Subject: Air drive for our parallel grippers

We hire out small assembly cells. They come back with altered settings and plenty of knocks. We need a pneumatic drive unit for parallel grippers: a short-stroke air cylinder that works the jaw heads we already own. We expect to take 1,500 a year.

It belongs to our 20 mm bore size. The stroke is 5.7 mm in 0.11 s, and at 6 bar it must push outward with 92 N after its own losses. Supply is filtered air at 4 to 8 bar, at 0 to 50 °C. A head holds up to 0.2 kg. If the air fails, the part must stay gripped, with at least 15 N of inward pull left at the head. Some heads grip from inside, so our workshop must be able to reverse that hold without new parts.

Fitters must be able to shorten the stroke by 2 mm at either end with the unit on the machine. Hirers open the speed restrictors fully, and the unit must survive that. We want 30 million cycles.

What it must fit:
- Jaw heads: a 15 mm socket, 9 mm deep. In its centre are an M4 driving screw and a 6 mm centring ring that needs a seat 2 mm deep. Drawn in, the driving member ends level with the bottom of the socket.
- Machine: two M5 screws at 30 mm pitch, passing through the unit, and between them two 4 mm pins, 18 mm apart and standing 3 mm proud. All four lie on one line, 20 mm behind the head's seating face.
- Air fittings: M5. The machine has the valve and restrictors.
- Our end-position sensors have M8 x 1 threaded bodies that withstand stop blows, and must be able to go in later for both ends of travel.

Without a head, keep it within 110 mm long when extended, 28 mm wide, 45 mm high and 300 g. Fingers must not reach moving pieces from the sides, and any guard must come off without tools.

## Design

**Where the 92 N comes from**

A 20 mm bore has 314 mm² of area. From its force I must pay for seal friction, which I put at 12 N for three sliding seals, and for whatever holds the grip without air. That holding force must leave 15 N after friction, so it needs at least 27 N at its weakest point.

Thirty million cycles of 11.4 mm make 340 km of sliding. The open restrictors make the landing at each end the hardest load.

**A rod through both ends**

A single-ended rod would push with 188 N at 6 bar. But its only free end is inside the jaw head, which leaves nowhere outside to set the stroke. A through rod gives a rear end for the stops and a second bearing.

The rod is 8 mm. The ring area is π/4 × (20² − 8²) = 264 mm², so air gives 158 N at 6 bar and 211 N at 8 bar. A 10 mm rod would leave 141 N, and only 75 N after the same losses. A 6 mm rod has no room for the 6 mm ring seat.

**Holding the part without air, either way round**

Check valves at the ports would hold only until the seals leak down. A spring holds indefinitely. It sits round the front rod and draws it in: 1.6 mm wire, 18 mm outside, four active coils, 29 mm free. Its rate is 81,500 × 1.6⁴ / (8 × 16.4³ × 4) = 3.8 N/mm. At 20.5 mm long it gives 32 N with the rod in, and at 14.8 mm it gives 54 N with the rod out. The push is then 158 − 54 − 12 = 92 N.

For inside gripping the piston group is turned end for end and the spring goes behind it. That works because the piston's web lies midway along it and the two rod halves are alike. The spring then works between 11.5 and 17.2 mm, at 66 to 45 N. Its six coils are solid at 9.6 mm.

**Joining piston and rods**

A one-piece rod with a shoulder and nut would have unlike ends. Instead, two 34 mm halves of stainless steel 420 are drawn against a 6 mm web in the piston by an M4 x 25 stud. Tightening to 2 N m gives about 2 / (0.2 × 0.004) = 2.5 kN. The ring of contact, 7.36 mm outside and 4.6 mm inside, stays closed up to 2.5 kN × (7.36² + 4.6²) / (8 × 7.36) = 3.2 N m. Steady stop loads put about 1.6 N m there. Thread lock and retaining compound seal the way between the chambers.

The halves are turned, hardened, ground and polished. The piston is turned from aluminium 7075-T6.

**Two stops in a narrow body**

The sensors fix the stop threads at M8 x 1. Beside the rod, the travelling screw would sit at least 8 mm off the axis, and its 13 mm nut would reach 14.5 mm. Half of the permitted width is 14 mm. So the screws go above and below the rod, at 9.5 and 10.5 mm.

A block of 42CrMo4 is clamped on the rear rod. Drawn in, it meets a screw in the housing's end wall. Going out, a screw in the block meets a hardened anvil in the cylinder's rear wall. The block's flat top runs 0.2 mm under the housing's arm and limits the rod's rotation to about 1.2°.

**Landing with open restrictors**

Each port feeds the bore through a 1 mm hole, a throttle that nobody can open. The set speed needs 264 mm² × 52 mm/s = 13.7 cm³/s, or 17 m/s in that hole, so it doesn't limit the speed once the rod moves. With the restrictors open I estimate a landing just under 1 m/s and a blow of 0.6 kN, or about 1 kN with 0.2 kg on the rod, all to be tested.

The arm is 23.1 mm wide and 5.05 mm thick, and its middle lies 7 mm above the upper screw. The larger blow bends it by 1,000 × 7 / 98 = 71 MPa and pulls it by 9 MPa, well below the 240 MPa or so at which 6061-T6 yields. Over 30 million blows fatigue governs: at the 0.34 kN allowed below, 27 MPa remains, and even doubled for the window's corner that is well under the 97 MPa or so that the alloy bears in reversed bending.

**One body from bar**

Cylinder, arm and end wall are one piece of aluminium 6061-T6, so no bracket can work loose. At 1,500 a year it is milled from flat bar and anodised; a casting would still need every bore and thread cut, and could be porous in thin walls. The 30 mm screw pitch sets the section: between the 20 mm bore and each 5.5 mm screw hole 2.25 mm remains. Beside the cylinder's 20.8 mm mouth the side walls are 2.1 mm thick, and 8 bar stresses them there by 0.8 × 10.4 / 2.1 = 4 MPa. The pin holes are blind, since they lie over the bore.

**Bearings and seals**

The front guide is the jaw head's seat and the rod's bearing in one piece. It is turned from 16MnCr5, milled square, and case hardened and ground in the bore. The rear rod runs in a pressed phosphor bronze bush.

At full stroke the worst steady couple comes from the outward stop with the group turned round: (211 + 45) N × 10.5 mm = 2.7 N m. Over the 41.5 mm between the guide's rear land and the bush that is 65 N, or 1.8 MPa on the bush. The piston clears the bore by 0.1 mm all round, and is meant to carry no side load.

Two rod lip seals, the piston seal and one 18 x 1.5 O-ring are bought in NBR. The guide and clamp screws, the stud and the lock nuts are bought too. The rod seals snap into half-open grooves and can be changed without pulling the bush. There are no cables; two hoses go to M5 ports on the lower narrow face.

**A guard that springs on**

A sleeve of 0.8 mm aluminium 5052-H32 is laser cut and bent to fit round the arm. It is bent slightly too far, so it grips, and two dents beside its gap drop in ahead of the end wall. It pulls off rearward by hand.

The end wall's notch is 19.5 mm wide and would let a finger in to the lower screw. A flap, bent in from the broad side without the gap, covers the notch and comes off with the sleeve. It stands 2.7 mm behind the end wall and ends level with the rod's axis, clear of a socket on the upper nut. Where a lower sensor goes in, the flap is bent to and fro until it snaps off at a slit beside its bend, which leaves the notch free for the sensor and its cable. If the plain screw goes back in, the unit needs a new cover.

**Assembly and turning it round**

1. Bush, rear rod seal and anvil go into the housing.
2. The piston group is joined, cured in a V-block and checked for run-out.
3. The travel stop stands on the arm while the group enters from the front, and is then clamped flush with the rod's end.
4. Spring and guide follow, with two M3 screws.
5. Stop screws, lock nuts and cover go on last.

Everything that slides is greased for life. Turning the group round means removing the guide and travel stop, and their screws need fresh thread lock.

**Check against the brief**

The verdicts on open restrictors and on the guard with a lower sensor each call for a change that the model below doesn't have yet; the first holds up its release.

- Bore 20 mm, stroke 5.7 mm: met.
- 0.11 s a stroke: not shown yet. The flow working leaves out filling and venting the chambers, which has to be worked out for the narrower air ways and tested.
- 92 N outward at 6 bar: not shown. The sum has no margin, estimates the friction and leaves out the spring's scatter; both have to be measured. If the push falls short, the spring needs a lower rate, so that it gains less than 22 N over the stroke. Turned round, the inward pull is 158 − 66 − 12 = 80 N.
- 4 to 8 bar: met; at 4 bar 40 N remains outward, and 28 N inward when turned round.
- 0 to 50 °C: suits NBR and the grease; to be tested.
- 15 N without air: met, 20 N at the weakest point.
- Reversible hold: met, with no new parts.
- 2 mm shorter at either end, on the machine: met, 3 mm at each, where a spanner reaches the block. The lower nut is locked with the cover off, best with a spanner on the block. Where the machine's plate lies under the rear end, the spanner has no room. The arm then holds the block, and the nut's 5 N m bends the rod by 5,000 / 9.5 × 17 / 49, about 180 MPa, well below its yield. But it also puts 5,000 / 9.5 × 17 × 28.5 / 41.5 = 6.1 N m on the rod joint. Torque sets the stud's preload only to within 30% or so, which leaves the joint sure of 0.7 × 3.2 = 2.2 N m. So in that place the nut may get only 5 × 2.2 / 6.1 = 1.8 N m, and must be set to that before the unit is mounted, since undoing it loads the joint too. Its hold has to be tested.
- Open restrictors, with 0.2 kg held: not met yet. There is no buffer. Taken as a steady load, the blow puts about 6.5 N m on the rod joint, twice what the preload alone holds closed, so the bonded sockets must carry the rest. That is too much to ask of them for 30 million cycles: the 1 mm air ways must be made narrower, until the blow stays below 1 kN × 2.2 / 6.5 = 0.34 kN, with the same allowance for the stud's preload. Their size has to be found by test, also from an empty cylinder, where no air ahead of the piston brakes it, and may cost stroke time at 4 bar.
- 30 million cycles: to be tested.
- Altered settings and knocks: open. Backing a stop off lets the piston strike after 0.3 mm outward or 0.5 mm inward; that blow has to be worked out, and a drop tested.
- Heads, machine screws and pins, M5 air, M8 x 1 sensors in place of the stop screws: met. The spigot is 15 mm across and 9 mm long, and the rod has an M4 thread and a 6 mm seat 2 mm deep. The 5.5 mm screw holes are 30 mm apart and the 4 mm pin holes 18 mm apart and 3.2 mm deep, all 20 mm behind the seating face.
- Size: met with the plain stops, 97.7 mm extended (limit 110), 25 mm wide (28), 40 mm high (45). An upper sensor over 30.3 mm long would break the first limit, so its length must be asked.
- Mass: met, 230 g of the 300 g by a sum of the pieces.
- Guard: met from the sides with the plain stop screws, with a 2.8 mm gap. It comes off by hand only if the side with the gap faces away from the machine, since that side must spring outward; both broad faces take the pins, so the unit can be mounted that way. Behind, the flap keeps fingers out of the notch but not swarf, since about 3 mm stays open round its edges. The lower stop can be set only with the cover off. With a lower sensor the flap is off. A sensor up to 75 − 54.7 = 20.3 mm long leaves the notch open to a finger from behind when the rod is out. With a longer one the guard isn't met: the sensor's tail moves behind the end wall, within reach from the sides. Either needs a hood, which can be designed once the sensor's length is known.
- 1,500 a year: suits milling and turning from bar.

Other weak spots are the upper stop's thread, which is cut in aluminium and will wear with frequent setting, the 1.8 mm legs beside the end wall's notch, and the 0.8 mm of metal between the guide screws' threads and the cylinder's mouth, which shrinks to 0.4 mm at the chamfered edge.

design.py (build123d, millimetres) builds the pieces and their assembly, and ends with product, the parts list, where each made piece names the folder of its shop programs. Its other words: bodies: what moves as one, the first standing still; joins: how the copies of a body hold; joints: a tree, each at 0 in the pose drawn; stops: copies that meet at the end of a range; springs: their two ends; order: each copy with the way it comes from, and how far; show: about six seconds of the product at work; yearly: how many are made in a year; spec: the ratings, loads, sizes and flows of such a product; drives: what moves each axis; tools: tool points with their payload; tolerances: datums, sizes and fits that matter, by piece.

FILE: design.py

import math

from build123d import *


# x runs along the rod, rearward from the housing's front face. Round pieces are built about z.

# Ratings
BORE = 20
STROKE = 5.7  # uses 0.021 normal litres a cycle at 6 bar
RATED_BAR, TOP_BAR = 6, 8
STROKE_SECONDS = 0.11

# Threads: major diameter, pitch
M3, M4, M5, M8_FINE = (3, 0.5), (4, 0.7), (5, 0.8), (8, 1)
CAP_HEADS = {M3: (5.5, 2.5), M4: (7, 3)}  # ISO 4762: head, key
DRILL_POINT = 140
EDGE_BREAK, ROOT_RADIUS = 0.3, 0.5

# Housing, outside
HEIGHT, WIDTH, BODY_LENGTH, LENGTH = 40, 25, 45, 75
AXIS_Z = HEIGHT / 2
LONG_CHAMFER = 1
CHANNEL_WIDTH, CHANNEL_DEPTH = 25, 5
MOUNT_X, MOUNT_PITCH, MOUNT_D = 20, 30, 5.5
PIN_PITCH, PIN_D = 18, 4  # 4 H7 for ISO 2338 pins 4 x 6
PIN_DEPTH, PIN_DRILLED = 3.2, 3.8  # blind, in both broad faces
REAM_STOCK = 0.2

# Cover
SHEET, COVER_RADIUS, COVER_GAP = 0.8, 2, 2.8
COVER_LENGTH = LENGTH - BODY_LENGTH
FLAP_REACH, FLAP_HEIGHT, FLAP_EDGE = 3.5, HEIGHT / 2 - COVER_RADIUS, -10.3  # covers the end wall's notch from behind, below a socket on the upper lock nut
FLAP_SLIT, FLAP_SLIT_Y = 10, 9  # the flap snaps off here to make room for a lower sensor
DENT_X, DENT_WIDTH, DENT_TIP, DENT_DEPTH = 67.7, 4, 8.5, 0.8
COVER_TOE = 1.5  # degrees that each corner is bent further than it sits: the flaps toe in 0.9, and each dent presses with about 5 N

# Housing, stop arm under the cover
COVER_PLAY = 0.3  # takes up the scatter of the bends
ARM_HEIGHT, ARM_WIDTH = HEIGHT - 2 * SHEET - COVER_PLAY, WIDTH - 2 * SHEET - COVER_PLAY
WINDOW_FRONT = 47.5
WINDOW_REAR = 68.5  # the rear flanks of the cover's dents bear on this edge of the end wall
WINDOW_TOP, WINDOW_RADIUS = 14, 3.5
FIXED_STOP_Z, MOVING_STOP_Z = 9.5, -10.5  # stop screws above and below the rod
NOTCH_D = 19.5  # passes a 13 mm socket to the lower lock nut; the two legs beside it carry the cover
COVER_LEAD = 0.5

# Housing, cylinder
BORE_END = 37.5
MOUTH_D, MOUTH_END, MOUTH_LEAD = 20.8, 13, 0.35  # seat of the guide; the piston seal passes the front port in it unsqueezed
LEAD_ANGLE = 30
BUSH_D, BUSH_LENGTH, BUSH_PRESS = 10, 5, 0.03  # behind the rear rod seal, which is changed without pulling it
BUSH_BORE = 8.02  # closes to the guide's size when pressed in
ROD_CLEARANCE_D = 8.5
PORT_X = (11.5, 36.5)  # M5 ports in the lower narrow face
PORT_THREAD, PORT_DRILLED = 5.5, 7.5
AIR_WAY_D = 1  # a fixed throttle: even with the host's restrictors open, the rod meets its stops at under 1 m/s

# Rod halves
ROD_SEAT_D, ROD_PLAY = 8, 0.04
ROD_D = ROD_SEAT_D - ROD_PLAY
ROD_GRIP_D = ROD_D + 0.01  # the travel stop's clamp
ROD_SOCKET_D = ROD_D + 0.02  # the piston's sockets, with a gap for retaining compound
ROD_LENGTH = 34
ROD_LEAD, ROD_LEAD_ANGLE = 1.2, 15  # the outer end's cone opens the lips of the rod seals
ROD_TIP_D = ROD_D - 2 * ROD_LEAD * math.tan(math.radians(ROD_LEAD_ANGLE))
RING_SEAT_D, RING_SEAT_DEPTH, RING_SEAT_BREAK = 6, 2, 0.1
ROD_THREAD, ROD_DRILLED = 11, 13  # in both ends
ROD_KEY, ROD_KEY_END, ROD_KEY_DRILLED = 2.5, 16.5, 18  # below the outer thread, a socket for an ISO 2936 hex key to tighten or hold the half
STUD_LENGTH, STUD_KEY = 25, 2

# Seals, free sizes and grooves
O_RING_BORE, O_RING_CORD = 18, 1.5
O_GROOVE_D, O_GROOVE_WIDTH, O_GROOVE_X = 18.4, 2, 6.2
ROD_SEAL_D, ROD_SEAL_WIDTH, SEAL_GROOVE_WIDTH = 12, 2.25, 2.5
SEAL_ENTRY_D, SEAL_COLLAR_D, SEAL_COLLAR = 12.4, 11, 1.5  # half-open grooves: a rod seal is pushed down a cone and snaps in behind a low collar
PISTON_SEAL_ROOT, PISTON_SEAL_WIDTH = 14, 2.25
LIP_GRIP, SEAT_GRIP = 0.12, 0.3  # how far a free seal stands into its running face and into its seat

# Guide
PLATE_SIZE, PLATE_BREAK = 24.8, 0.2
SPIGOT_D, SPIGOT_LENGTH, SPIGOT_CHAMFER, SPIGOT_ROOT = 15, 9, 1, 0.4
PILOT_D, PILOT_END = MOUTH_D - 0.02, 9.5
SPRING_GUIDE_D, NOSE_END, NOSE_BREAK = 14.2, 13, 0.2
GUIDE_SEAL_X = PILOT_END - SEAL_COLLAR - SEAL_GROOVE_WIDTH
GREASE_D, GREASE_WIDTH, GREASE_X = 9, 3, -3.5  # a grease pocket between the two lands of the hardened bore
SCREW_OFFSET, SCREW_LENGTH = 9, 8
SCREW_HEAD_SEAT_D, SCREW_HEAD_SEAT_DEPTH, SCREW_HEAD_SEAT_BREAK, SCREW_HOLE_D = 6, 3.3, 0.15, 3.4
SCREW_THREAD, SCREW_DRILLED, SCREW_MOUTH = 7.2, 8.7, 0.1
SCREW_SPOTS = [(-SCREW_OFFSET, SCREW_OFFSET), (SCREW_OFFSET, -SCREW_OFFSET)]  # y, z

# Piston: its tapped web lies midway along it, so it also goes in turned round with both rod halves, for inside gripping
PISTON_D, PISTON_LENGTH, PISTON_WEB = BORE - 0.2, 18, 6
HUB_LENGTH, PISTON_LAND, BOSS_D = 11, 1.5, 16
PISTON_GROOVE = HUB_LENGTH + PISTON_LAND
DISC_END = PISTON_GROOVE + SEAL_GROOVE_WIDTH + PISTON_LAND
ROD_SOCKET = (PISTON_LENGTH - PISTON_WEB) / 2

# Places along the rod, drawn in
ROD_FRONT_X = -SPIGOT_LENGTH
WEB_X = ROD_FRONT_X + ROD_LENGTH
PISTON_X = WEB_X - ROD_SOCKET
ROD_REAR_X = WEB_X + PISTON_WEB + ROD_LENGTH
REAR_SEAL_END = BORE_END + SEAL_COLLAR + SEAL_GROOVE_WIDTH
BUSH_END = REAR_SEAL_END + BUSH_LENGTH

# Spring: 32 N with the rod in, 54 N with it out
SPRING_WIRE, SPRING_D, SPRING_COILS, SPRING_FREE = 1.6, 18, 4, 29
SPRING_FITTED = PISTON_X + HUB_LENGTH - PILOT_END
SHEAR_MODULUS = 81500
SPRING_RATE = SHEAR_MODULUS * SPRING_WIRE**4 / (8 * (SPRING_D - SPRING_WIRE) ** 3 * SPRING_COILS)
SPRING_FORCE = round(SPRING_RATE * (SPRING_FREE - SPRING_FITTED + STROKE))  # with the rod out

# Travel stop; its wide flat top runs under the arm and keeps the rod from turning
CLAMP_SCREW_LENGTH = 16
BLOCK_WIDTH, BLOCK_THICK, BLOCK_FOOT, BLOCK_CORNER = 20, 8, -17, 0.5
BLOCK_TOP = WINDOW_TOP - 0.2
CLAMP_SEAT, CLAMP_SEAT_TOP = 7, 11.3  # a step in one side: it thins the ear that gives, sinks the screw's head, and leaves flats for a 17 mm spanner
CLAMP_Z, CLAMP_HOLE_D, SLIT = 7.3, 4.5, 1
BLOCK_X = ROD_REAR_X - BLOCK_THICK

# Anvil and stop screws
ANVIL_D, ANVIL_HEAD, ANVIL_SHANK, ANVIL_PRESS = 8, 1.5, 4, 0.03
ANVIL_REAMED, ANVIL_DRILLED = 4.5, 5.1
STOP_LENGTH, STOP_TIP_D, STOP_TIP_LENGTH, STOP_CHAMFER = 18, 6, 1.5, 0.7
STOP_KEY, STOP_KEY_DEPTH, STOP_KEY_DRILLED = 4, 4, 5.5
NUT_FLATS, NUT_THICK, STOP_TURNS = 13, 4, 3
OUT_STOP_X = WINDOW_FRONT + ANVIL_HEAD + STROKE

RING_AREA = math.pi / 4 * (BORE**2 - ROD_SEAT_D**2)
RATED_FORCE, PEAK_FORCE = round(RING_AREA * RATED_BAR / 10), round(RING_AREA * TOP_BAR / 10)
SEAL_FRICTION = 12  # an estimate, for all three sliding seals


def tap_drill(thread):
    return thread[0] - thread[1]


def lead_length(step):
    """Length of a seal's lead-in cone over a radial step."""
    return step / math.tan(math.radians(LEAD_ANGLE))


def point_length(d):
    return d / 2 / math.tan(math.radians(DRILL_POINT / 2))


def half_section(points):
    """Half section of a round piece about z, from (radius, z) corners."""
    with BuildSketch(Plane.XZ) as section:
        Polygon(*points, align=None)
    return section.sketch


def blind_hole(d, depth, drill_d, drilled, mouth=EDGE_BREAK):
    """A chamfered, tapped or reamed hole down from z = 0, with the drilled end below it."""
    with BuildPart() as hole:
        revolve(half_section([(0, 0), (d / 2 + mouth, 0), (d / 2, -mouth), (d / 2, -depth), (drill_d / 2, -depth),
                              (drill_d / 2, -drilled), (0, -drilled - point_length(drill_d))]), Axis.Z)
    return hole.part


def seal_groove(entry, way):
    """(radius, place) corners of a rod seal's half-open groove, from the mouth of its cone to its floor; way is 1 if it is entered along the axis."""
    cone, floor = lead_length((SEAL_ENTRY_D - SEAL_COLLAR_D) / 2), SEAL_COLLAR + SEAL_GROOVE_WIDTH
    corners = [(SEAL_ENTRY_D, 0), (SEAL_COLLAR_D, cone), (SEAL_COLLAR_D, SEAL_COLLAR), (ROD_SEAL_D, SEAL_COLLAR), (ROD_SEAL_D, floor)]
    return [(d / 2, entry + way * depth) for d, depth in corners]


def rims(part, radius, position, axis=Axis.Z):
    """The circular edges of that radius at that place along an axis."""
    level = part.edges().filter_by(GeomType.CIRCLE).filter_by_position(axis, position - 0.001, position + 0.001)
    return level.filter_by(lambda edge: abs(edge.radius - radius) < 0.001)


def broad_face(side):
    return Plane((MOUNT_X, side * WIDTH / 2, 0), x_dir=(1, 0, 0), z_dir=(0, side, 0))


def make_housing():
    with BuildPart() as housing:
        # Body, with the channel for the guide's plate
        with BuildSketch(Plane.XZ):
            Rectangle(BODY_LENGTH, HEIGHT, align=(Align.MIN, Align.CENTER))
            Rectangle(CHANNEL_DEPTH, CHANNEL_WIDTH, align=(Align.MIN, Align.CENTER), mode=Mode.SUBTRACT)
        extrude(amount=WIDTH / 2, both=True)
        sides = housing.faces().filter_by(Axis.Y).edges()
        mouth = housing.edges().filter_by(Axis.Y).group_by(Axis.X)[0].filter_by_position(Axis.Z, -CHANNEL_WIDTH / 2, CHANNEL_WIDTH / 2)
        chamfer(sides.filter_by_position(Axis.X, 0, CHANNEL_DEPTH) + mouth, EDGE_BREAK)
        with BuildSketch(Plane.YZ) as section:
            Rectangle(WIDTH, HEIGHT)
            chamfer(section.vertices(), LONG_CHAMFER)
        extrude(amount=BODY_LENGTH, mode=Mode.INTERSECT)

        # Stop arm and end wall
        with BuildSketch(Plane.YZ.offset(BODY_LENGTH)) as arm:
            Rectangle(ARM_WIDTH, ARM_HEIGHT)
            chamfer(arm.vertices(), LONG_CHAMFER)
        extrude(amount=COVER_LENGTH)
        chamfer(housing.faces().sort_by(Axis.X)[-1].edges(), COVER_LEAD)
        with BuildSketch(Plane.XZ) as window:
            with Locations((WINDOW_FRONT, WINDOW_TOP)):
                Rectangle(WINDOW_REAR - WINDOW_FRONT, HEIGHT, align=(Align.MIN, Align.MAX))
            fillet(window.vertices().group_by(Axis.Y)[-1], WINDOW_RADIUS)
        extrude(amount=WIDTH / 2, both=True, mode=Mode.SUBTRACT)
        sides = housing.faces().filter_by(Axis.Y).edges()
        chamfer(sides.filter_by_position(Axis.X, WINDOW_FRONT, WINDOW_REAR).filter_by_position(Axis.Z, -WINDOW_TOP, WINDOW_TOP), EDGE_BREAK)
        with BuildSketch(Plane.YZ.offset(WINDOW_REAR)):
            with Locations((0, MOVING_STOP_Z)):
                Circle(NOTCH_D / 2)
                Rectangle(NOTCH_D, HEIGHT / 2, align=(Align.CENTER, Align.MAX))
        extrude(amount=LENGTH - WINDOW_REAR, mode=Mode.SUBTRACT)
        with Locations(Plane.YZ.offset(LENGTH)), Locations((0, FIXED_STOP_Z)):
            CounterSinkHole(M8_FINE[0] / 2, M8_FINE[0] / 2 + EDGE_BREAK, LENGTH - WINDOW_REAR + WINDOW_RADIUS, 90)
        with Locations(Plane.YZ.offset(WINDOW_FRONT)), Locations((0, MOVING_STOP_Z)):
            add(blind_hole(PIN_D, ANVIL_REAMED, PIN_D - REAM_STOCK, ANVIL_DRILLED), mode=Mode.SUBTRACT)

        # Cylinder, with the seats of the guide, the rear rod seal and the bush
        with BuildSketch(Plane.XY):
            Polygon((CHANNEL_DEPTH, 0), (CHANNEL_DEPTH, MOUTH_D / 2 + MOUTH_LEAD), (CHANNEL_DEPTH + lead_length(MOUTH_LEAD), MOUTH_D / 2),
                    (MOUTH_END, MOUTH_D / 2), (MOUTH_END + lead_length((MOUTH_D - BORE) / 2), BORE / 2), (BORE_END, BORE / 2),
                    *[(x, radius) for radius, x in seal_groove(BORE_END, 1)],
                    (REAR_SEAL_END, BUSH_D / 2 + EDGE_BREAK), (REAR_SEAL_END + EDGE_BREAK, BUSH_D / 2), (BUSH_END, BUSH_D / 2),
                    (BUSH_END, ROD_CLEARANCE_D / 2), (WINDOW_FRONT, ROD_CLEARANCE_D / 2), (WINDOW_FRONT, 0), align=None)
        revolve(axis=Axis.X, mode=Mode.SUBTRACT)
        with Locations(*[Plane((CHANNEL_DEPTH, y, z), z_dir=(-1, 0, 0)) for y, z in SCREW_SPOTS]):
            add(blind_hole(M3[0], SCREW_THREAD, tap_drill(M3), SCREW_DRILLED, SCREW_MOUTH), mode=Mode.SUBTRACT)

        # Air ports
        with Locations(*[Plane((x, 0, -HEIGHT / 2), z_dir=(0, 0, -1)) for x in PORT_X]):
            add(blind_hole(M5[0], PORT_THREAD, tap_drill(M5), PORT_DRILLED), mode=Mode.SUBTRACT)
            Hole(AIR_WAY_D / 2, HEIGHT / 2)

        # Mounting holes and pin holes
        with Locations(broad_face(-1), broad_face(1)):
            with GridLocations(0, MOUNT_PITCH, 1, 2):
                CounterSinkHole(MOUNT_D / 2, MOUNT_D / 2 + EDGE_BREAK, WIDTH / 2, 90)
            with GridLocations(0, PIN_PITCH, 1, 2):
                add(blind_hole(PIN_D, PIN_DEPTH, PIN_D - REAM_STOCK, PIN_DRILLED), mode=Mode.SUBTRACT)
    return housing.part


def make_guide():
    """z = 0 is the plate's front face."""
    with BuildPart() as guide:
        with BuildSketch():
            Rectangle(PLATE_SIZE, PLATE_SIZE)
        extrude(amount=CHANNEL_DEPTH)
        chamfer(guide.faces().sort_by(Axis.Z)[0].edges(), PLATE_BREAK)
        revolve(half_section([(0, -SPIGOT_LENGTH), (SPIGOT_D / 2, -SPIGOT_LENGTH), (SPIGOT_D / 2, CHANNEL_DEPTH), (PILOT_D / 2, CHANNEL_DEPTH),
                              (PILOT_D / 2, PILOT_END), (SPRING_GUIDE_D / 2, PILOT_END), (SPRING_GUIDE_D / 2, NOSE_END), (0, NOSE_END)]), Axis.Z)
        chamfer(rims(guide, SPIGOT_D / 2, -SPIGOT_LENGTH), SPIGOT_CHAMFER)
        fillet(rims(guide, SPIGOT_D / 2, 0), SPIGOT_ROOT)
        fillet(rims(guide, SPRING_GUIDE_D / 2, PILOT_END), ROOT_RADIUS)
        chamfer(rims(guide, PILOT_D / 2, PILOT_END), EDGE_BREAK)

        # Rod bearing, seal grooves, grease pocket
        Hole(ROD_SEAT_D / 2)
        revolve(half_section([(0, NOSE_END), (SEAL_ENTRY_D / 2, NOSE_END), *seal_groove(PILOT_END, -1), (0, GUIDE_SEAL_X)]), Axis.Z, mode=Mode.SUBTRACT)
        chamfer(rims(guide, ROD_SEAT_D / 2, -SPIGOT_LENGTH) + rims(guide, ROD_SEAT_D / 2, GUIDE_SEAL_X), EDGE_BREAK)
        chamfer(rims(guide, SPRING_GUIDE_D / 2, NOSE_END) + rims(guide, SEAL_ENTRY_D / 2, NOSE_END), NOSE_BREAK)
        with BuildSketch(Plane.XZ):
            with Locations((0, GREASE_X)):
                Rectangle(GREASE_D / 2, GREASE_WIDTH, align=Align.MIN)
            with Locations((O_GROOVE_D / 2, O_GROOVE_X)):
                Rectangle(O_RING_CORD, O_GROOVE_WIDTH, align=Align.MIN)
        revolve(axis=Axis.Z, mode=Mode.SUBTRACT)

        with Locations(*[Plane((-z, y, 0), z_dir=(0, 0, -1)) for y, z in SCREW_SPOTS]):
            CounterBoreHole(SCREW_HOLE_D / 2, SCREW_HEAD_SEAT_D / 2, SCREW_HEAD_SEAT_DEPTH, CHANNEL_DEPTH)
        chamfer(rims(guide, SCREW_HEAD_SEAT_D / 2, 0), SCREW_HEAD_SEAT_BREAK)
    return guide.part


def make_rod():
    """z = 0 is the outer end; the flat inner end seats on the piston's web. The front and rear halves are alike."""
    with BuildPart() as rod:
        revolve(half_section([(0, 0), (ROD_TIP_D / 2, 0), (ROD_D / 2, ROD_LEAD), (ROD_D / 2, ROD_LENGTH), (0, ROD_LENGTH)]), Axis.Z)
        chamfer(rims(rod, ROD_D / 2, ROD_LENGTH), EDGE_BREAK)
        with Locations(Plane.XY.offset(ROD_LENGTH)):
            add(blind_hole(M4[0], ROD_THREAD, tap_drill(M4), ROD_DRILLED), mode=Mode.SUBTRACT)

        # Outer end: ring seat, thread, and the key's socket below it
        with Locations(Plane((0, 0, 0), z_dir=(0, 0, -1))):
            CounterSinkHole(RING_SEAT_D / 2, RING_SEAT_D / 2 + RING_SEAT_BREAK, RING_SEAT_DEPTH, 90)
            with Locations((0, 0, -RING_SEAT_DEPTH)):
                add(blind_hole(M4[0], ROD_THREAD - RING_SEAT_DEPTH, tap_drill(M4), ROD_DRILLED - RING_SEAT_DEPTH), mode=Mode.SUBTRACT)
            Hole(ROD_KEY / 2, ROD_KEY_DRILLED)
        with BuildSketch():
            RegularPolygon(ROD_KEY / 2, 6, major_radius=False)
        extrude(amount=ROD_KEY_END, mode=Mode.SUBTRACT)
    return rod.part


def make_piston():
    """z = 0 is the end of the hub that guides the spring."""
    with BuildPart() as piston:
        revolve(half_section([(0, 0), (SPRING_GUIDE_D / 2, 0), (SPRING_GUIDE_D / 2, HUB_LENGTH), (PISTON_D / 2, HUB_LENGTH),
                              (PISTON_D / 2, DISC_END), (BOSS_D / 2, DISC_END), (BOSS_D / 2, PISTON_LENGTH), (0, PISTON_LENGTH)]), Axis.Z)
        chamfer(rims(piston, SPRING_GUIDE_D / 2, 0) + rims(piston, PISTON_D / 2, HUB_LENGTH)
                + rims(piston, PISTON_D / 2, DISC_END) + rims(piston, BOSS_D / 2, PISTON_LENGTH), EDGE_BREAK)
        with BuildSketch(Plane.XZ):
            with Locations((PISTON_SEAL_ROOT / 2, PISTON_GROOVE)):
                Rectangle(BORE / 2, SEAL_GROOVE_WIDTH, align=Align.MIN)
        revolve(axis=Axis.Z, mode=Mode.SUBTRACT)
        with Locations(Plane.XY.offset(PISTON_LENGTH), Plane((0, 0, 0), z_dir=(0, 0, -1))):
            CounterBoreHole(M4[0] / 2, ROD_SOCKET_D / 2, ROD_SOCKET, PISTON_LENGTH / 2)
        chamfer(rims(piston, ROD_SOCKET_D / 2, 0) + rims(piston, ROD_SOCKET_D / 2, PISTON_LENGTH)
                + rims(piston, M4[0] / 2, ROD_SOCKET) + rims(piston, M4[0] / 2, ROD_SOCKET + PISTON_WEB), EDGE_BREAK)
    return piston.part


def make_bush():
    with BuildPart() as bush:
        with BuildSketch():
            Circle((BUSH_D + BUSH_PRESS) / 2)
            Circle(BUSH_BORE / 2, mode=Mode.SUBTRACT)
        extrude(amount=BUSH_LENGTH)
        chamfer(bush.edges().filter_by(GeomType.CIRCLE), EDGE_BREAK)
    return bush.part


def make_spring():
    with BuildPart() as spring:
        with BuildSketch():
            Circle(SPRING_D / 2)
            Circle(SPRING_D / 2 - SPRING_WIRE, mode=Mode.SUBTRACT)
        extrude(amount=SPRING_FITTED)
    return spring.part


def make_travel_stop():
    """Lies as in the drive: x = 0 is its front face, and the rod runs along x."""
    with BuildPart() as block:
        with BuildSketch(Plane.YZ) as outline:
            with Locations((0, BLOCK_FOOT)):
                Rectangle(BLOCK_WIDTH, BLOCK_TOP - BLOCK_FOOT, align=(Align.CENTER, Align.MIN))
            chamfer(outline.vertices(), BLOCK_CORNER)
        extrude(amount=BLOCK_THICK)
        chamfer(block.faces().filter_by(Axis.X).edges(), EDGE_BREAK)
        with Locations(Plane.YZ.offset(BLOCK_THICK), Plane((0, 0, 0), x_dir=(0, -1, 0), z_dir=(-1, 0, 0))):
            CounterSinkHole(ROD_GRIP_D / 2, ROD_SEAT_D / 2 + EDGE_BREAK, BLOCK_THICK / 2, 90)
            with Locations((0, MOVING_STOP_Z)):
                CounterSinkHole(M8_FINE[0] / 2, M8_FINE[0] / 2 + EDGE_BREAK, BLOCK_THICK / 2, 90)

        # Clamp: the slit, the step, and the screw's way across them
        with BuildSketch(Plane.YZ):
            Rectangle(SLIT, BLOCK_TOP, align=(Align.CENTER, Align.MIN))
            with Locations((-CLAMP_SEAT, CLAMP_SEAT_TOP)):
                RectangleRounded(BLOCK_WIDTH / 2, HEIGHT, ROOT_RADIUS, align=Align.MAX)
        extrude(amount=BLOCK_THICK, mode=Mode.SUBTRACT)
        with Locations(Plane((BLOCK_THICK / 2, -CLAMP_SEAT, CLAMP_Z), z_dir=(0, -1, 0))):
            Hole(CLAMP_HOLE_D / 2, CLAMP_SEAT)
            Hole(M4[0] / 2, BLOCK_WIDTH)
    return block.part


def make_anvil():
    """z = 0 is the underside of its head."""
    with BuildPart() as anvil:
        with BuildSketch():
            Circle(ANVIL_D / 2)
        extrude(amount=ANVIL_HEAD)
        with BuildSketch():
            Circle((PIN_D + ANVIL_PRESS) / 2)
        extrude(amount=-ANVIL_SHANK)
        chamfer(rims(anvil, ANVIL_D / 2, ANVIL_HEAD) + rims(anvil, (PIN_D + ANVIL_PRESS) / 2, -ANVIL_SHANK), EDGE_BREAK)
    return anvil.part


def make_stop_screw():
    """z = 0 is its hardened tip."""
    major = M8_FINE[0] / 2
    with BuildPart() as screw:
        revolve(half_section([(0, 0), (STOP_TIP_D / 2, 0), (STOP_TIP_D / 2, STOP_TIP_LENGTH), (major, STOP_TIP_LENGTH + major - STOP_TIP_D / 2),
                              (major, STOP_LENGTH), (0, STOP_LENGTH)]), Axis.Z)
        chamfer(rims(screw, STOP_TIP_D / 2, 0), EDGE_BREAK)
        chamfer(rims(screw, major, STOP_LENGTH), STOP_CHAMFER)
        with BuildSketch(Plane.XY.offset(STOP_LENGTH)):
            RegularPolygon(STOP_KEY / 2, 6, major_radius=False)
        extrude(amount=-STOP_KEY_DEPTH, mode=Mode.SUBTRACT)
        with Locations((0, 0, STOP_LENGTH)):
            Hole(STOP_KEY / 2, STOP_KEY_DRILLED)
    return screw.part


def dents(y):
    """The two tapering V-dents beside the cover's gap, as a body that stands inward from the plane y."""
    scale_up = DENT_TIP / (DENT_TIP - COVER_GAP / 2)
    x, half, depth = DENT_X - BODY_LENGTH, DENT_WIDTH / 2 * scale_up, DENT_DEPTH * scale_up
    with BuildPart() as pair:
        with BuildSketch() as vee:
            Polygon((x - half, y), (x + half, y), (x, y + depth), align=None)
        loft([vee.sketch.face(), Vertex(x, y, DENT_TIP)], ruled=True)
        mirror(about=Plane.XY)
    return pair.part


def make_cover(dented=True):
    """A sprung sheet sleeve; x = 0 is its front edge. Its dents press on the edge of the end wall, and so push it against the housing's shoulder."""
    with BuildPart() as cover:
        with BuildSketch(Plane.YZ):
            RectangleRounded(WIDTH, HEIGHT, COVER_RADIUS)
            RectangleRounded(WIDTH - 2 * SHEET, HEIGHT - 2 * SHEET, COVER_RADIUS - SHEET, mode=Mode.SUBTRACT)
        extrude(amount=COVER_LENGTH)
        if dented:
            add(dents(SHEET - WIDTH / 2))
            add(dents(-WIDTH / 2), mode=Mode.SUBTRACT)
        with BuildSketch(Plane.YZ):
            Rectangle(WIDTH, COVER_GAP, align=(Align.MAX, Align.CENTER))
        extrude(amount=COVER_LENGTH, mode=Mode.SUBTRACT)

        # End flap, bent in from the broad side without the gap
        with BuildSketch():
            with Locations((COVER_LENGTH, 0)):
                RectangleRounded(2 * FLAP_REACH, WIDTH, COVER_RADIUS)
                RectangleRounded(2 * (FLAP_REACH - SHEET), WIDTH - 2 * SHEET, COVER_RADIUS - SHEET, mode=Mode.SUBTRACT)
                Rectangle(FLAP_REACH, WIDTH, align=(Align.MAX, Align.CENTER), mode=Mode.SUBTRACT)
            with Locations((COVER_LENGTH, FLAP_EDGE)):
                Rectangle(FLAP_REACH, WIDTH, align=(Align.MIN, Align.MAX), mode=Mode.SUBTRACT)
        extrude(amount=-FLAP_HEIGHT)
        with BuildSketch(Plane.YZ.offset(COVER_LENGTH + FLAP_REACH)):
            with Locations((FLAP_SLIT_Y, -FLAP_HEIGHT / 2)):
                Rectangle(SHEET, FLAP_SLIT)
        extrude(amount=-FLAP_REACH, mode=Mode.SUBTRACT)
    return cover.part


def make_rod_seal():
    """A lip ring; z = 0 is its heel, and its lips point to +z."""
    inner, outer, width = ROD_D / 2, ROD_SEAL_D / 2, ROD_SEAL_WIDTH
    heel, edge, lip = width / 3, width - 0.3, 0.4
    with BuildPart() as seal:
        revolve(half_section([(inner + LIP_GRIP, 0), (outer, 0), (outer, heel), (outer + SEAT_GRIP, edge), (outer, width), (outer - lip, width),
                              ((inner + outer) / 2, width / 2), (inner + LIP_GRIP + lip, width), (inner + LIP_GRIP, width),
                              (inner - LIP_GRIP, edge), (inner + LIP_GRIP, heel)]), Axis.Z)
    return seal.part


def make_piston_seal():
    """A two-way Z-ring about z = 0: two round crests on a springy web."""
    inner, outer, half = PISTON_SEAL_ROOT / 2 - SEAT_GRIP, BORE / 2 + LIP_GRIP, PISTON_SEAL_WIDTH / 2
    middle, crest, fold = (inner + outer) / 2, 0.8, 0.35
    with BuildPart() as seal:
        with BuildSketch(Plane.XZ):
            with BuildLine():
                ThreePointArc((outer - crest, -half), (outer, 0), (outer - crest, half))
                Polyline((outer - crest, half), (middle + fold, -fold), (middle, half), (inner + crest, half))
                ThreePointArc((inner + crest, half), (inner, 0), (inner + crest, -half))
                Polyline((inner + crest, -half), (middle - fold, fold), (middle, -half), (outer - crest, -half))
            make_face()
        revolve(axis=Axis.Z)
    return seal.part


def make_o_ring():
    with BuildPart() as ring:
        Torus((O_RING_BORE + O_RING_CORD) / 2, O_RING_CORD / 2)
    return ring.part


def make_cap_screw(size, length):
    """ISO 4762."""
    d, (head_d, key) = size[0], CAP_HEADS[size]
    with BuildPart() as screw:
        Cylinder(head_d / 2, d, align=(Align.CENTER, Align.CENTER, Align.MIN))
        Cylinder(d / 2, length, align=(Align.CENTER, Align.CENTER, Align.MAX))
        chamfer(rims(screw, head_d / 2, d) + rims(screw, d / 2, -length), d / 12)
        with BuildSketch(Plane.XY.offset(d)):
            RegularPolygon(key / 2, 6, major_radius=False)
        extrude(amount=-0.55 * d, mode=Mode.SUBTRACT)
        with Locations((0, 0, d)):
            CounterSinkHole(0.4 * key, 0.62 * key, 0.55 * d, 120)
    return screw.part


def make_stud():
    """ISO 4026."""
    with BuildPart() as stud:
        Cylinder(M4[0] / 2, STUD_LENGTH, align=(Align.CENTER, Align.CENTER, Align.MAX))
        chamfer(rims(stud, M4[0] / 2, -STUD_LENGTH), 0.45)
        with BuildSketch():
            RegularPolygon(STUD_KEY / 2, 6, major_radius=False)
        extrude(amount=-2.5, mode=Mode.SUBTRACT)
    return stud.part


def make_lock_nut():
    """ISO 4035, fine pitch."""
    with BuildPart() as nut:
        Cylinder(NUT_FLATS / math.sqrt(3), NUT_THICK, align=(Align.CENTER, Align.CENTER, Align.MIN))
        chamfer(nut.edges().filter_by(GeomType.CIRCLE), 1.1)
        with BuildSketch():
            RegularPolygon(NUT_FLATS / 2, 6, major_radius=False, rotation=30)
        extrude(amount=NUT_THICK, mode=Mode.INTERSECT)
        Hole(M8_FINE[0] / 2)
    return nut.part


def rearward(x, y=0, z=0):
    """Places a round piece with its z along +x; y and z count from the rod's axis."""
    return Location((x, y, AXIS_Z + z), (0, 90, 0))


def forward(x, y=0, z=0):
    return Location((x, y, AXIS_Z + z), (0, -90, 0))


if __name__ == "__main__":
    rod, rod_seal, stop_screw, lock_nut = make_rod(), make_rod_seal(), make_stop_screw(), make_lock_nut()
    guide_screw, clamp_screw = make_cap_screw(M3, SCREW_LENGTH), make_cap_screw(M4, CLAMP_SCREW_LENGTH)
    assembly = Compound(children=[
        Location((0, 0, AXIS_Z)) * make_housing(),  # Housing-1
        rearward(0) * make_guide(),  # Guide-1
        *[forward(SCREW_HEAD_SEAT_DEPTH, y, z) * guide_screw for y, z in SCREW_SPOTS],  # Guide screw
        rearward(O_GROOVE_X + O_GROOVE_WIDTH / 2) * make_o_ring(),  # O-ring-1
        rearward(GUIDE_SEAL_X) * rod_seal,  # Rod seal-1
        forward(REAR_SEAL_END) * rod_seal,  # Rod seal-2
        rearward(REAR_SEAL_END) * make_bush(),  # Bearing bush-1
        rearward(PILOT_END) * make_spring(),  # Spring-1
        rearward(PISTON_X) * make_piston(),  # Piston-1
        rearward(PISTON_X + PISTON_GROOVE + SEAL_GROOVE_WIDTH / 2) * make_piston_seal(),  # Piston seal-1
        rearward(ROD_FRONT_X) * rod,  # Piston rod-1
        forward(ROD_REAR_X) * rod,  # Piston rod-2
        rearward(WEB_X + (PISTON_WEB + STUD_LENGTH) / 2) * make_stud(),  # Rod stud, thread lock-1
        Location((BLOCK_X, 0, AXIS_Z)) * make_travel_stop(),  # Travel stop-1
        Location((BLOCK_X + BLOCK_THICK / 2, -CLAMP_SEAT, AXIS_Z + CLAMP_Z), (90, 0, 0)) * clamp_screw,  # Clamp screw-1
        rearward(WINDOW_FRONT, z=MOVING_STOP_Z) * make_anvil(),  # Anvil-1
        rearward(ROD_REAR_X, z=FIXED_STOP_Z) * stop_screw,  # Stop screw-1
        rearward(OUT_STOP_X, z=MOVING_STOP_Z) * stop_screw,  # Stop screw-2
        rearward(LENGTH, z=FIXED_STOP_Z) * lock_nut,  # Lock nut-1
        rearward(ROD_REAR_X, z=MOVING_STOP_Z) * lock_nut,  # Lock nut-2
        Location((BODY_LENGTH, 0, AXIS_Z)) * make_cover(),  # Cover-1
    ])


FRONT, REAR = [-1, 0, 0], [1, 0, 0]
STUD = "Rod stud, thread lock"


def thread(size, start, end, male=False):
    return {"male": male, "d": size[0], "pitch": size[1], "from": start, "to": end}


def stop_setting(stop, on, z, locked_by, **first):
    """A stop screw and its lock nut, set by hand: with the nut backed off, each turn shortens the stroke by one pitch."""
    common = {"type": "screw", "at": [ROD_REAR_X, 0, AXIS_Z + z], "pitch": M8_FINE[1], "holds_by": locked_by}
    setting, off_thread = 360 * STOP_TURNS, 360 * (ROD_REAR_X + STOP_LENGTH - LENGTH) / M8_FINE[1]
    # The range begins at the full stroke; the screw also backs right out of its thread
    return [{"name": f"{stop} setting", "on": on, "moves": stop, "axis": FRONT, "range": [0, setting], "after": {f"{stop} lock": setting, **first}, **common},
            {"name": f"{stop} lock", "on": stop, "moves": f"{stop} nut", "axis": REAR, "range": [0, off_thread], "comes_out": True, **common}]


product = {
    "name": "Pneumatic gripper drive, 20 mm bore ()",
    "yearly": 1500,
    "pieces": {
        "Housing": {"folder": "housing", "material": "aluminium 6061-T6", "finish": "#b5161c anodised aluminium",
                    "threads": [thread(M8_FINE, [LENGTH, 0, FIXED_STOP_Z], [WINDOW_REAR, 0, FIXED_STOP_Z])]},
        "Guide": {"folder": "guide", "material": "case-hardening steel 16MnCr5", "finish": "blackened steel"},
        "Piston": {"folder": "piston", "material": "aluminium 7075-T6", "finish": "aluminium"},
        "Piston rod": {"folder": "piston_rod", "material": "stainless steel 420", "finish": "stainless steel"},
        "Bearing bush": {"folder": "bearing_bush", "material": "phosphor bronze", "finish": "bronze"},
        "Spring": {"folder": "spring", "material": "spring steel", "finish": "steel"},
        "Travel stop": {"folder": "travel_stop", "material": "alloy steel 42CrMo4", "finish": "blackened steel",
                        "threads": [thread(M8_FINE, [BLOCK_THICK, 0, MOVING_STOP_Z], [0, 0, MOVING_STOP_Z])]},
        "Anvil": {"folder": "anvil", "material": "tool steel O1", "finish": "blackened steel"},
        "Stop screw": {"folder": "stop_screw", "material": "steel C45", "finish": "blackened steel",
                       "threads": [thread(M8_FINE, [0, 0, STOP_LENGTH], [0, 0, STOP_TIP_LENGTH], male=True)]},
        "Cover": {"folder": "cover", "material": "aluminium 5052-H32", "finish": "#1e2023 anodised aluminium"},  # dented before it is fitted
        "Guide screw": {"bought": "ISO4762 M3x8", "finish": "zinc steel"},
        "Clamp screw": {"bought": "ISO4762 M4x16", "finish": "zinc steel"},
        STUD: {"bought": "ISO4026 M4x25"},
        "Lock nut": {"bought": "ISO4035 M8x1", "finish": "zinc steel"},
        "O-ring": {"bought": "ORING 18x1.5", "material": "rubber NBR", "finish": "black rubber"},
        "Rod seal": {"bought": "pneumatic rod lip seal 8 x 12 x 2.25 NBR", "material": "rubber NBR", "finish": "black rubber", "grams": 0.2},
        "Piston seal": {"bought": "two-way pneumatic piston seal 20 x 14 x 2.25 NBR", "material": "rubber NBR", "finish": "black rubber", "grams": 0.4},
    },
    "bodies": {
        "frame": ["Housing-1"],
        "piston": ["Piston-1", "Piston seal-1", "Piston rod-1", "Piston rod-2", f"{STUD}-1", "Travel stop-1", "Clamp screw-1"],
        "fixed stop": ["Stop screw-1"], "fixed stop nut": ["Lock nut-1"],
        "travelling stop": ["Stop screw-2"], "travelling stop nut": ["Lock nut-2"],
    },
    "joins": [
        ["Bearing bush-1", "Housing-1", "press"],
        ["Anvil-1", "Housing-1", "press"],
        ["Piston rod-1", "Piston-1", "glue"],  # anaerobic retaining compound: it seals the sockets, and holds the halves when a jaw head is unscrewed
        ["Piston rod-2", "Piston-1", "glue"],
        ["Travel stop-1", "Piston rod-2", "clamp"],
        ["Cover-1", "Housing-1", "snap"],
    ],
    "joints": [
        {"name": "stroke", "type": "slide", "on": "frame", "moves": "piston", "at": [ROD_FRONT_X, 0, AXIS_Z], "axis": FRONT, "range": [0, STROKE]},
        *stop_setting("fixed stop", "frame", FIXED_STOP_Z, ["Lock nut-1", "Housing-1"], stroke=STROKE),
        *stop_setting("travelling stop", "piston", MOVING_STOP_Z, ["Lock nut-2", "Travel stop-1"]),
    ],
    "stops": [
        {"joint": "stroke", "at": 0, "between": ["Travel stop-1", "Stop screw-1"]},
        {"joint": "stroke", "at": STROKE, "between": ["Stop screw-2", "Anvil-1"]},
    ],
    "springs": [{"copy": "Spring-1", "from": ["frame", [PILOT_END, 0, AXIS_Z]], "to": ["piston", [PILOT_END + SPRING_FITTED, 0, AXIS_Z]]}],
    # Supply: filtered air at 4 to 8 bar from the host's 5/2 valve, through a one-way restrictor at each port, which sets the speed.
    # The rear port drives the rod out, the front port and the spring draw it in. The ratings are those of the air alone, before spring and friction.
    "drives": [{"joint": "stroke", "by": ["Housing-1", "Piston-1"], "rated": RATED_FORCE, "peak": PEAK_FORCE, "speed": round(STROKE / STROKE_SECONDS)}],
    "tools": [{"on": "Piston rod-1", "at": [ROD_FRONT_X, 0, AXIS_Z], "payload_kg": 0.2}],
    # Bore, rods, bush and all seals are greased for life as they go in, with NLGI 2 lithium grease for NBR.
    "order": [
        {"put": ["Housing-1"]},  # washed, its air ways deburred; it lies ports up
        {"put": ["Bearing bush-1"], "from": FRONT, "travel": 50},
        {"put": ["Rod seal-2"], "from": FRONT, "travel": 50},  # heel first on a stepped mandrel, until it snaps in
        {"put": ["Anvil-1"], "from": REAR, "travel": 35},
        {"group": "piston group", "steps": [
            {"put": ["Piston-1"]},
            {"put": [f"{STUD}-1"], "from": REAR, "travel": 25},  # centred in the tapped web, with high-strength thread lock, which seals that thread
            {"put": ["Piston rod-1"], "from": FRONT, "travel": 15},  # both halves with thread lock, and with retaining compound in the sockets
            {"put": ["Piston rod-2"], "from": REAR, "travel": 15},  # to 2 N m, a hex key in each half; cured in one V-block, run-out 0.03 at most
            {"put": ["Piston seal-1"], "from": REAR, "travel": 40},
        ]},
        {"put": ["Travel stop-1"], "from": [0, 0, -1], "travel": 40},  # stands on its flat top on the arm; the rod's cone lifts it into line
        {"put": ["@piston group"], "from": FRONT, "travel": 70},
        {"put": ["Clamp screw-1"], "from": [0, -1, 0], "travel": 25},  # medium thread lock, 2.8 N m; rod and block bear on one gauge at the end wall, and so are flush
        {"put": ["Spring-1"], "from": FRONT, "travel": 45},
        {"group": "guide group", "steps": [
            {"put": ["Guide-1"]},  # its grease pocket filled
            {"put": ["Rod seal-1"], "from": REAR, "travel": 15},  # on the same mandrel
            {"put": ["O-ring-1"], "from": REAR, "travel": 10},
        ]},
        {"put": ["@guide group"], "from": FRONT, "travel": 30},
        {"put": ["Guide screw-1", "Guide screw-2"], "from": FRONT, "travel": 25},  # with medium thread lock, to 1.2 N m
        {"put": ["Stop screw-1", "Stop screw-2"], "from": REAR, "travel": 30},  # plain stops, with no switch
        {"put": ["Lock nut-1", "Lock nut-2"], "from": REAR, "travel": 20},  # to 5 N m with a socket, the block held by its flats
        {"put": ["Cover-1"], "from": REAR, "travel": 45},  # springs over the end wall, and pulls off again by hand
    ],
    "show": [
        {"move": {"stroke": STROKE}, "seconds": 1}, {"move": {"stroke": 0}, "seconds": 1},
        {"move": {"stroke": STROKE}, "seconds": 1}, {"move": {"stroke": 0}, "seconds": 1},
        {"move": {"stroke": STROKE}, "seconds": 1}, {"move": {"stroke": 0}, "seconds": 1},
    ],
    "tolerances": {
        "Housing": {"general": "ISO 2768-mK", "datums": [[MOUNT_X, -WIDTH / 2, 0], [WEB_X, 0, BORE / 2], [CHANNEL_DEPTH, SCREW_OFFSET, SCREW_OFFSET]],
                    "features": [{"at": [WEB_X, 0, 0], "d": BORE, "size": "H7", "ra": 0.4},
                                 {"at": [BUSH_END - BUSH_LENGTH / 2, 0, BUSH_D / 2], "size": "H6", "position": 0.02},
                                 {"at": [REAR_SEAL_END - SEAL_GROOVE_WIDTH / 2, 0, ROD_SEAL_D / 2], "size": "H10", "position": 0.05, "ra": 1.6},
                                 {"at": [WINDOW_FRONT - ANVIL_SHANK / 2, 0, MOVING_STOP_Z], "d": PIN_D, "size": "H6"},
                                 {"at": [PILOT_END, 0, MOUTH_D / 2], "size": "H7", "position": 0.02, "ra": 0.8},
                                 *[{"at": [MOUNT_X, 1 - WIDTH / 2, way * PIN_PITCH / 2], "d": PIN_D, "size": "H7", "position": 0.03} for way in (1, -1)]]},
        "Guide": {"general": "ISO 2768-mK", "datums": [[SCREW_OFFSET, -SCREW_OFFSET, CHANNEL_DEPTH], [ROD_SEAT_D / 2, 0, GUIDE_SEAL_X / 2]],
                  "features": [*[{"at": [ROD_SEAT_D / 2, 0, z], "size": "H7", "ra": 0.4} for z in ((GREASE_X - SPIGOT_LENGTH) / 2, GUIDE_SEAL_X / 2)],
                               {"at": [PILOT_D / 2, 0, (CHANNEL_DEPTH + O_GROOVE_X) / 2], "size": "h6", "position": 0.02},
                               {"at": [O_GROOVE_D / 2, 0, O_GROOVE_X + O_GROOVE_WIDTH / 2], "size": "h9", "ra": 1.6},
                               {"at": [ROD_SEAL_D / 2, 0, GUIDE_SEAL_X + SEAL_GROOVE_WIDTH / 2], "size": "H10", "position": 0.05, "ra": 1.6},
                               {"at": [SPIGOT_D / 2, 0, -SPIGOT_LENGTH / 2], "size": "h7", "position": 0.02}]},
        "Piston rod": {"general": "ISO 2768-fH", "datums": [[RING_SEAT_D / 2, 0, ROD_LENGTH]],  # the inner end, ground square within 0.005
                       "features": [{"at": [ROD_D / 2, 0, ROD_LENGTH / 2], "size": "h6", "position": 0.02, "ra": 0.2}]},
        "Piston": {"general": "ISO 2768-fH", "datums": [[RING_SEAT_D / 2, 0, ROD_SOCKET], [ROD_SOCKET_D / 2, 0, ROD_SOCKET / 2]],
                   "features": [{"at": [ROD_SOCKET_D / 2, 0, ROD_SOCKET / 2], "size": "H7"},
                                {"at": [ROD_SOCKET_D / 2, 0, PISTON_LENGTH - ROD_SOCKET / 2], "size": "H7", "position": 0.02},
                                {"at": [RING_SEAT_D / 2, 0, ROD_SOCKET + PISTON_WEB], "place": 0.02},  # and parallel to the first floor within 0.005
                                {"at": [PISTON_SEAL_ROOT / 2, 0, PISTON_GROOVE + SEAL_GROOVE_WIDTH / 2], "size": "h9", "position": 0.03, "ra": 1.6}]},
        "Bearing bush": {"general": "ISO 2768-fH", "features": [{"at": [(BUSH_D + BUSH_PRESS) / 2, 0, BUSH_LENGTH / 2], "size": "h6"},
                                                                {"at": [BUSH_BORE / 2, 0, BUSH_LENGTH / 2], "size": "H7", "ra": 0.8}]},
        "Travel stop": {"general": "ISO 2768-fH", "features": [{"at": [BLOCK_THICK / 2, 0, -ROD_GRIP_D / 2], "size": "H6"}]},
        "Anvil": {"general": "ISO 2768-fH", "features": [{"at": [(PIN_D + ANVIL_PRESS) / 2, 0, -ANVIL_SHANK / 2], "size": "h5"}]},
    },
    "spec": {
        "grams": 230,
        "size": [None, WIDTH, HEIGHT],
        "celsius": [0, 50],
        "mates": [["Housing-1", "M5"], ["Housing-1", f"holes {MOUNT_PITCH}"], ["Piston rod-1", "M4"]],
        "work": [{"drive": "stroke", "by": "fluid", "out": "stroke", "travel": STROKE, "rated": RATED_FORCE,
                  "newtons": RATED_FORCE - SPRING_FORCE - SEAL_FRICTION}],  # pushing out, against the spring
        "loads": [{"in": "Housing-1", "bar": TOP_BAR}, {"joint": "stroke", "newtons": PEAK_FORCE + SPRING_FORCE}],  # drawing in, air and spring together
        "flows": [{"of": "air", "bar": TOP_BAR, "in": [x, 0, 1], "out": [x, 0, AXIS_Z + BORE / 2 - 1], "bore": 1} for x in PORT_X],
    },
}
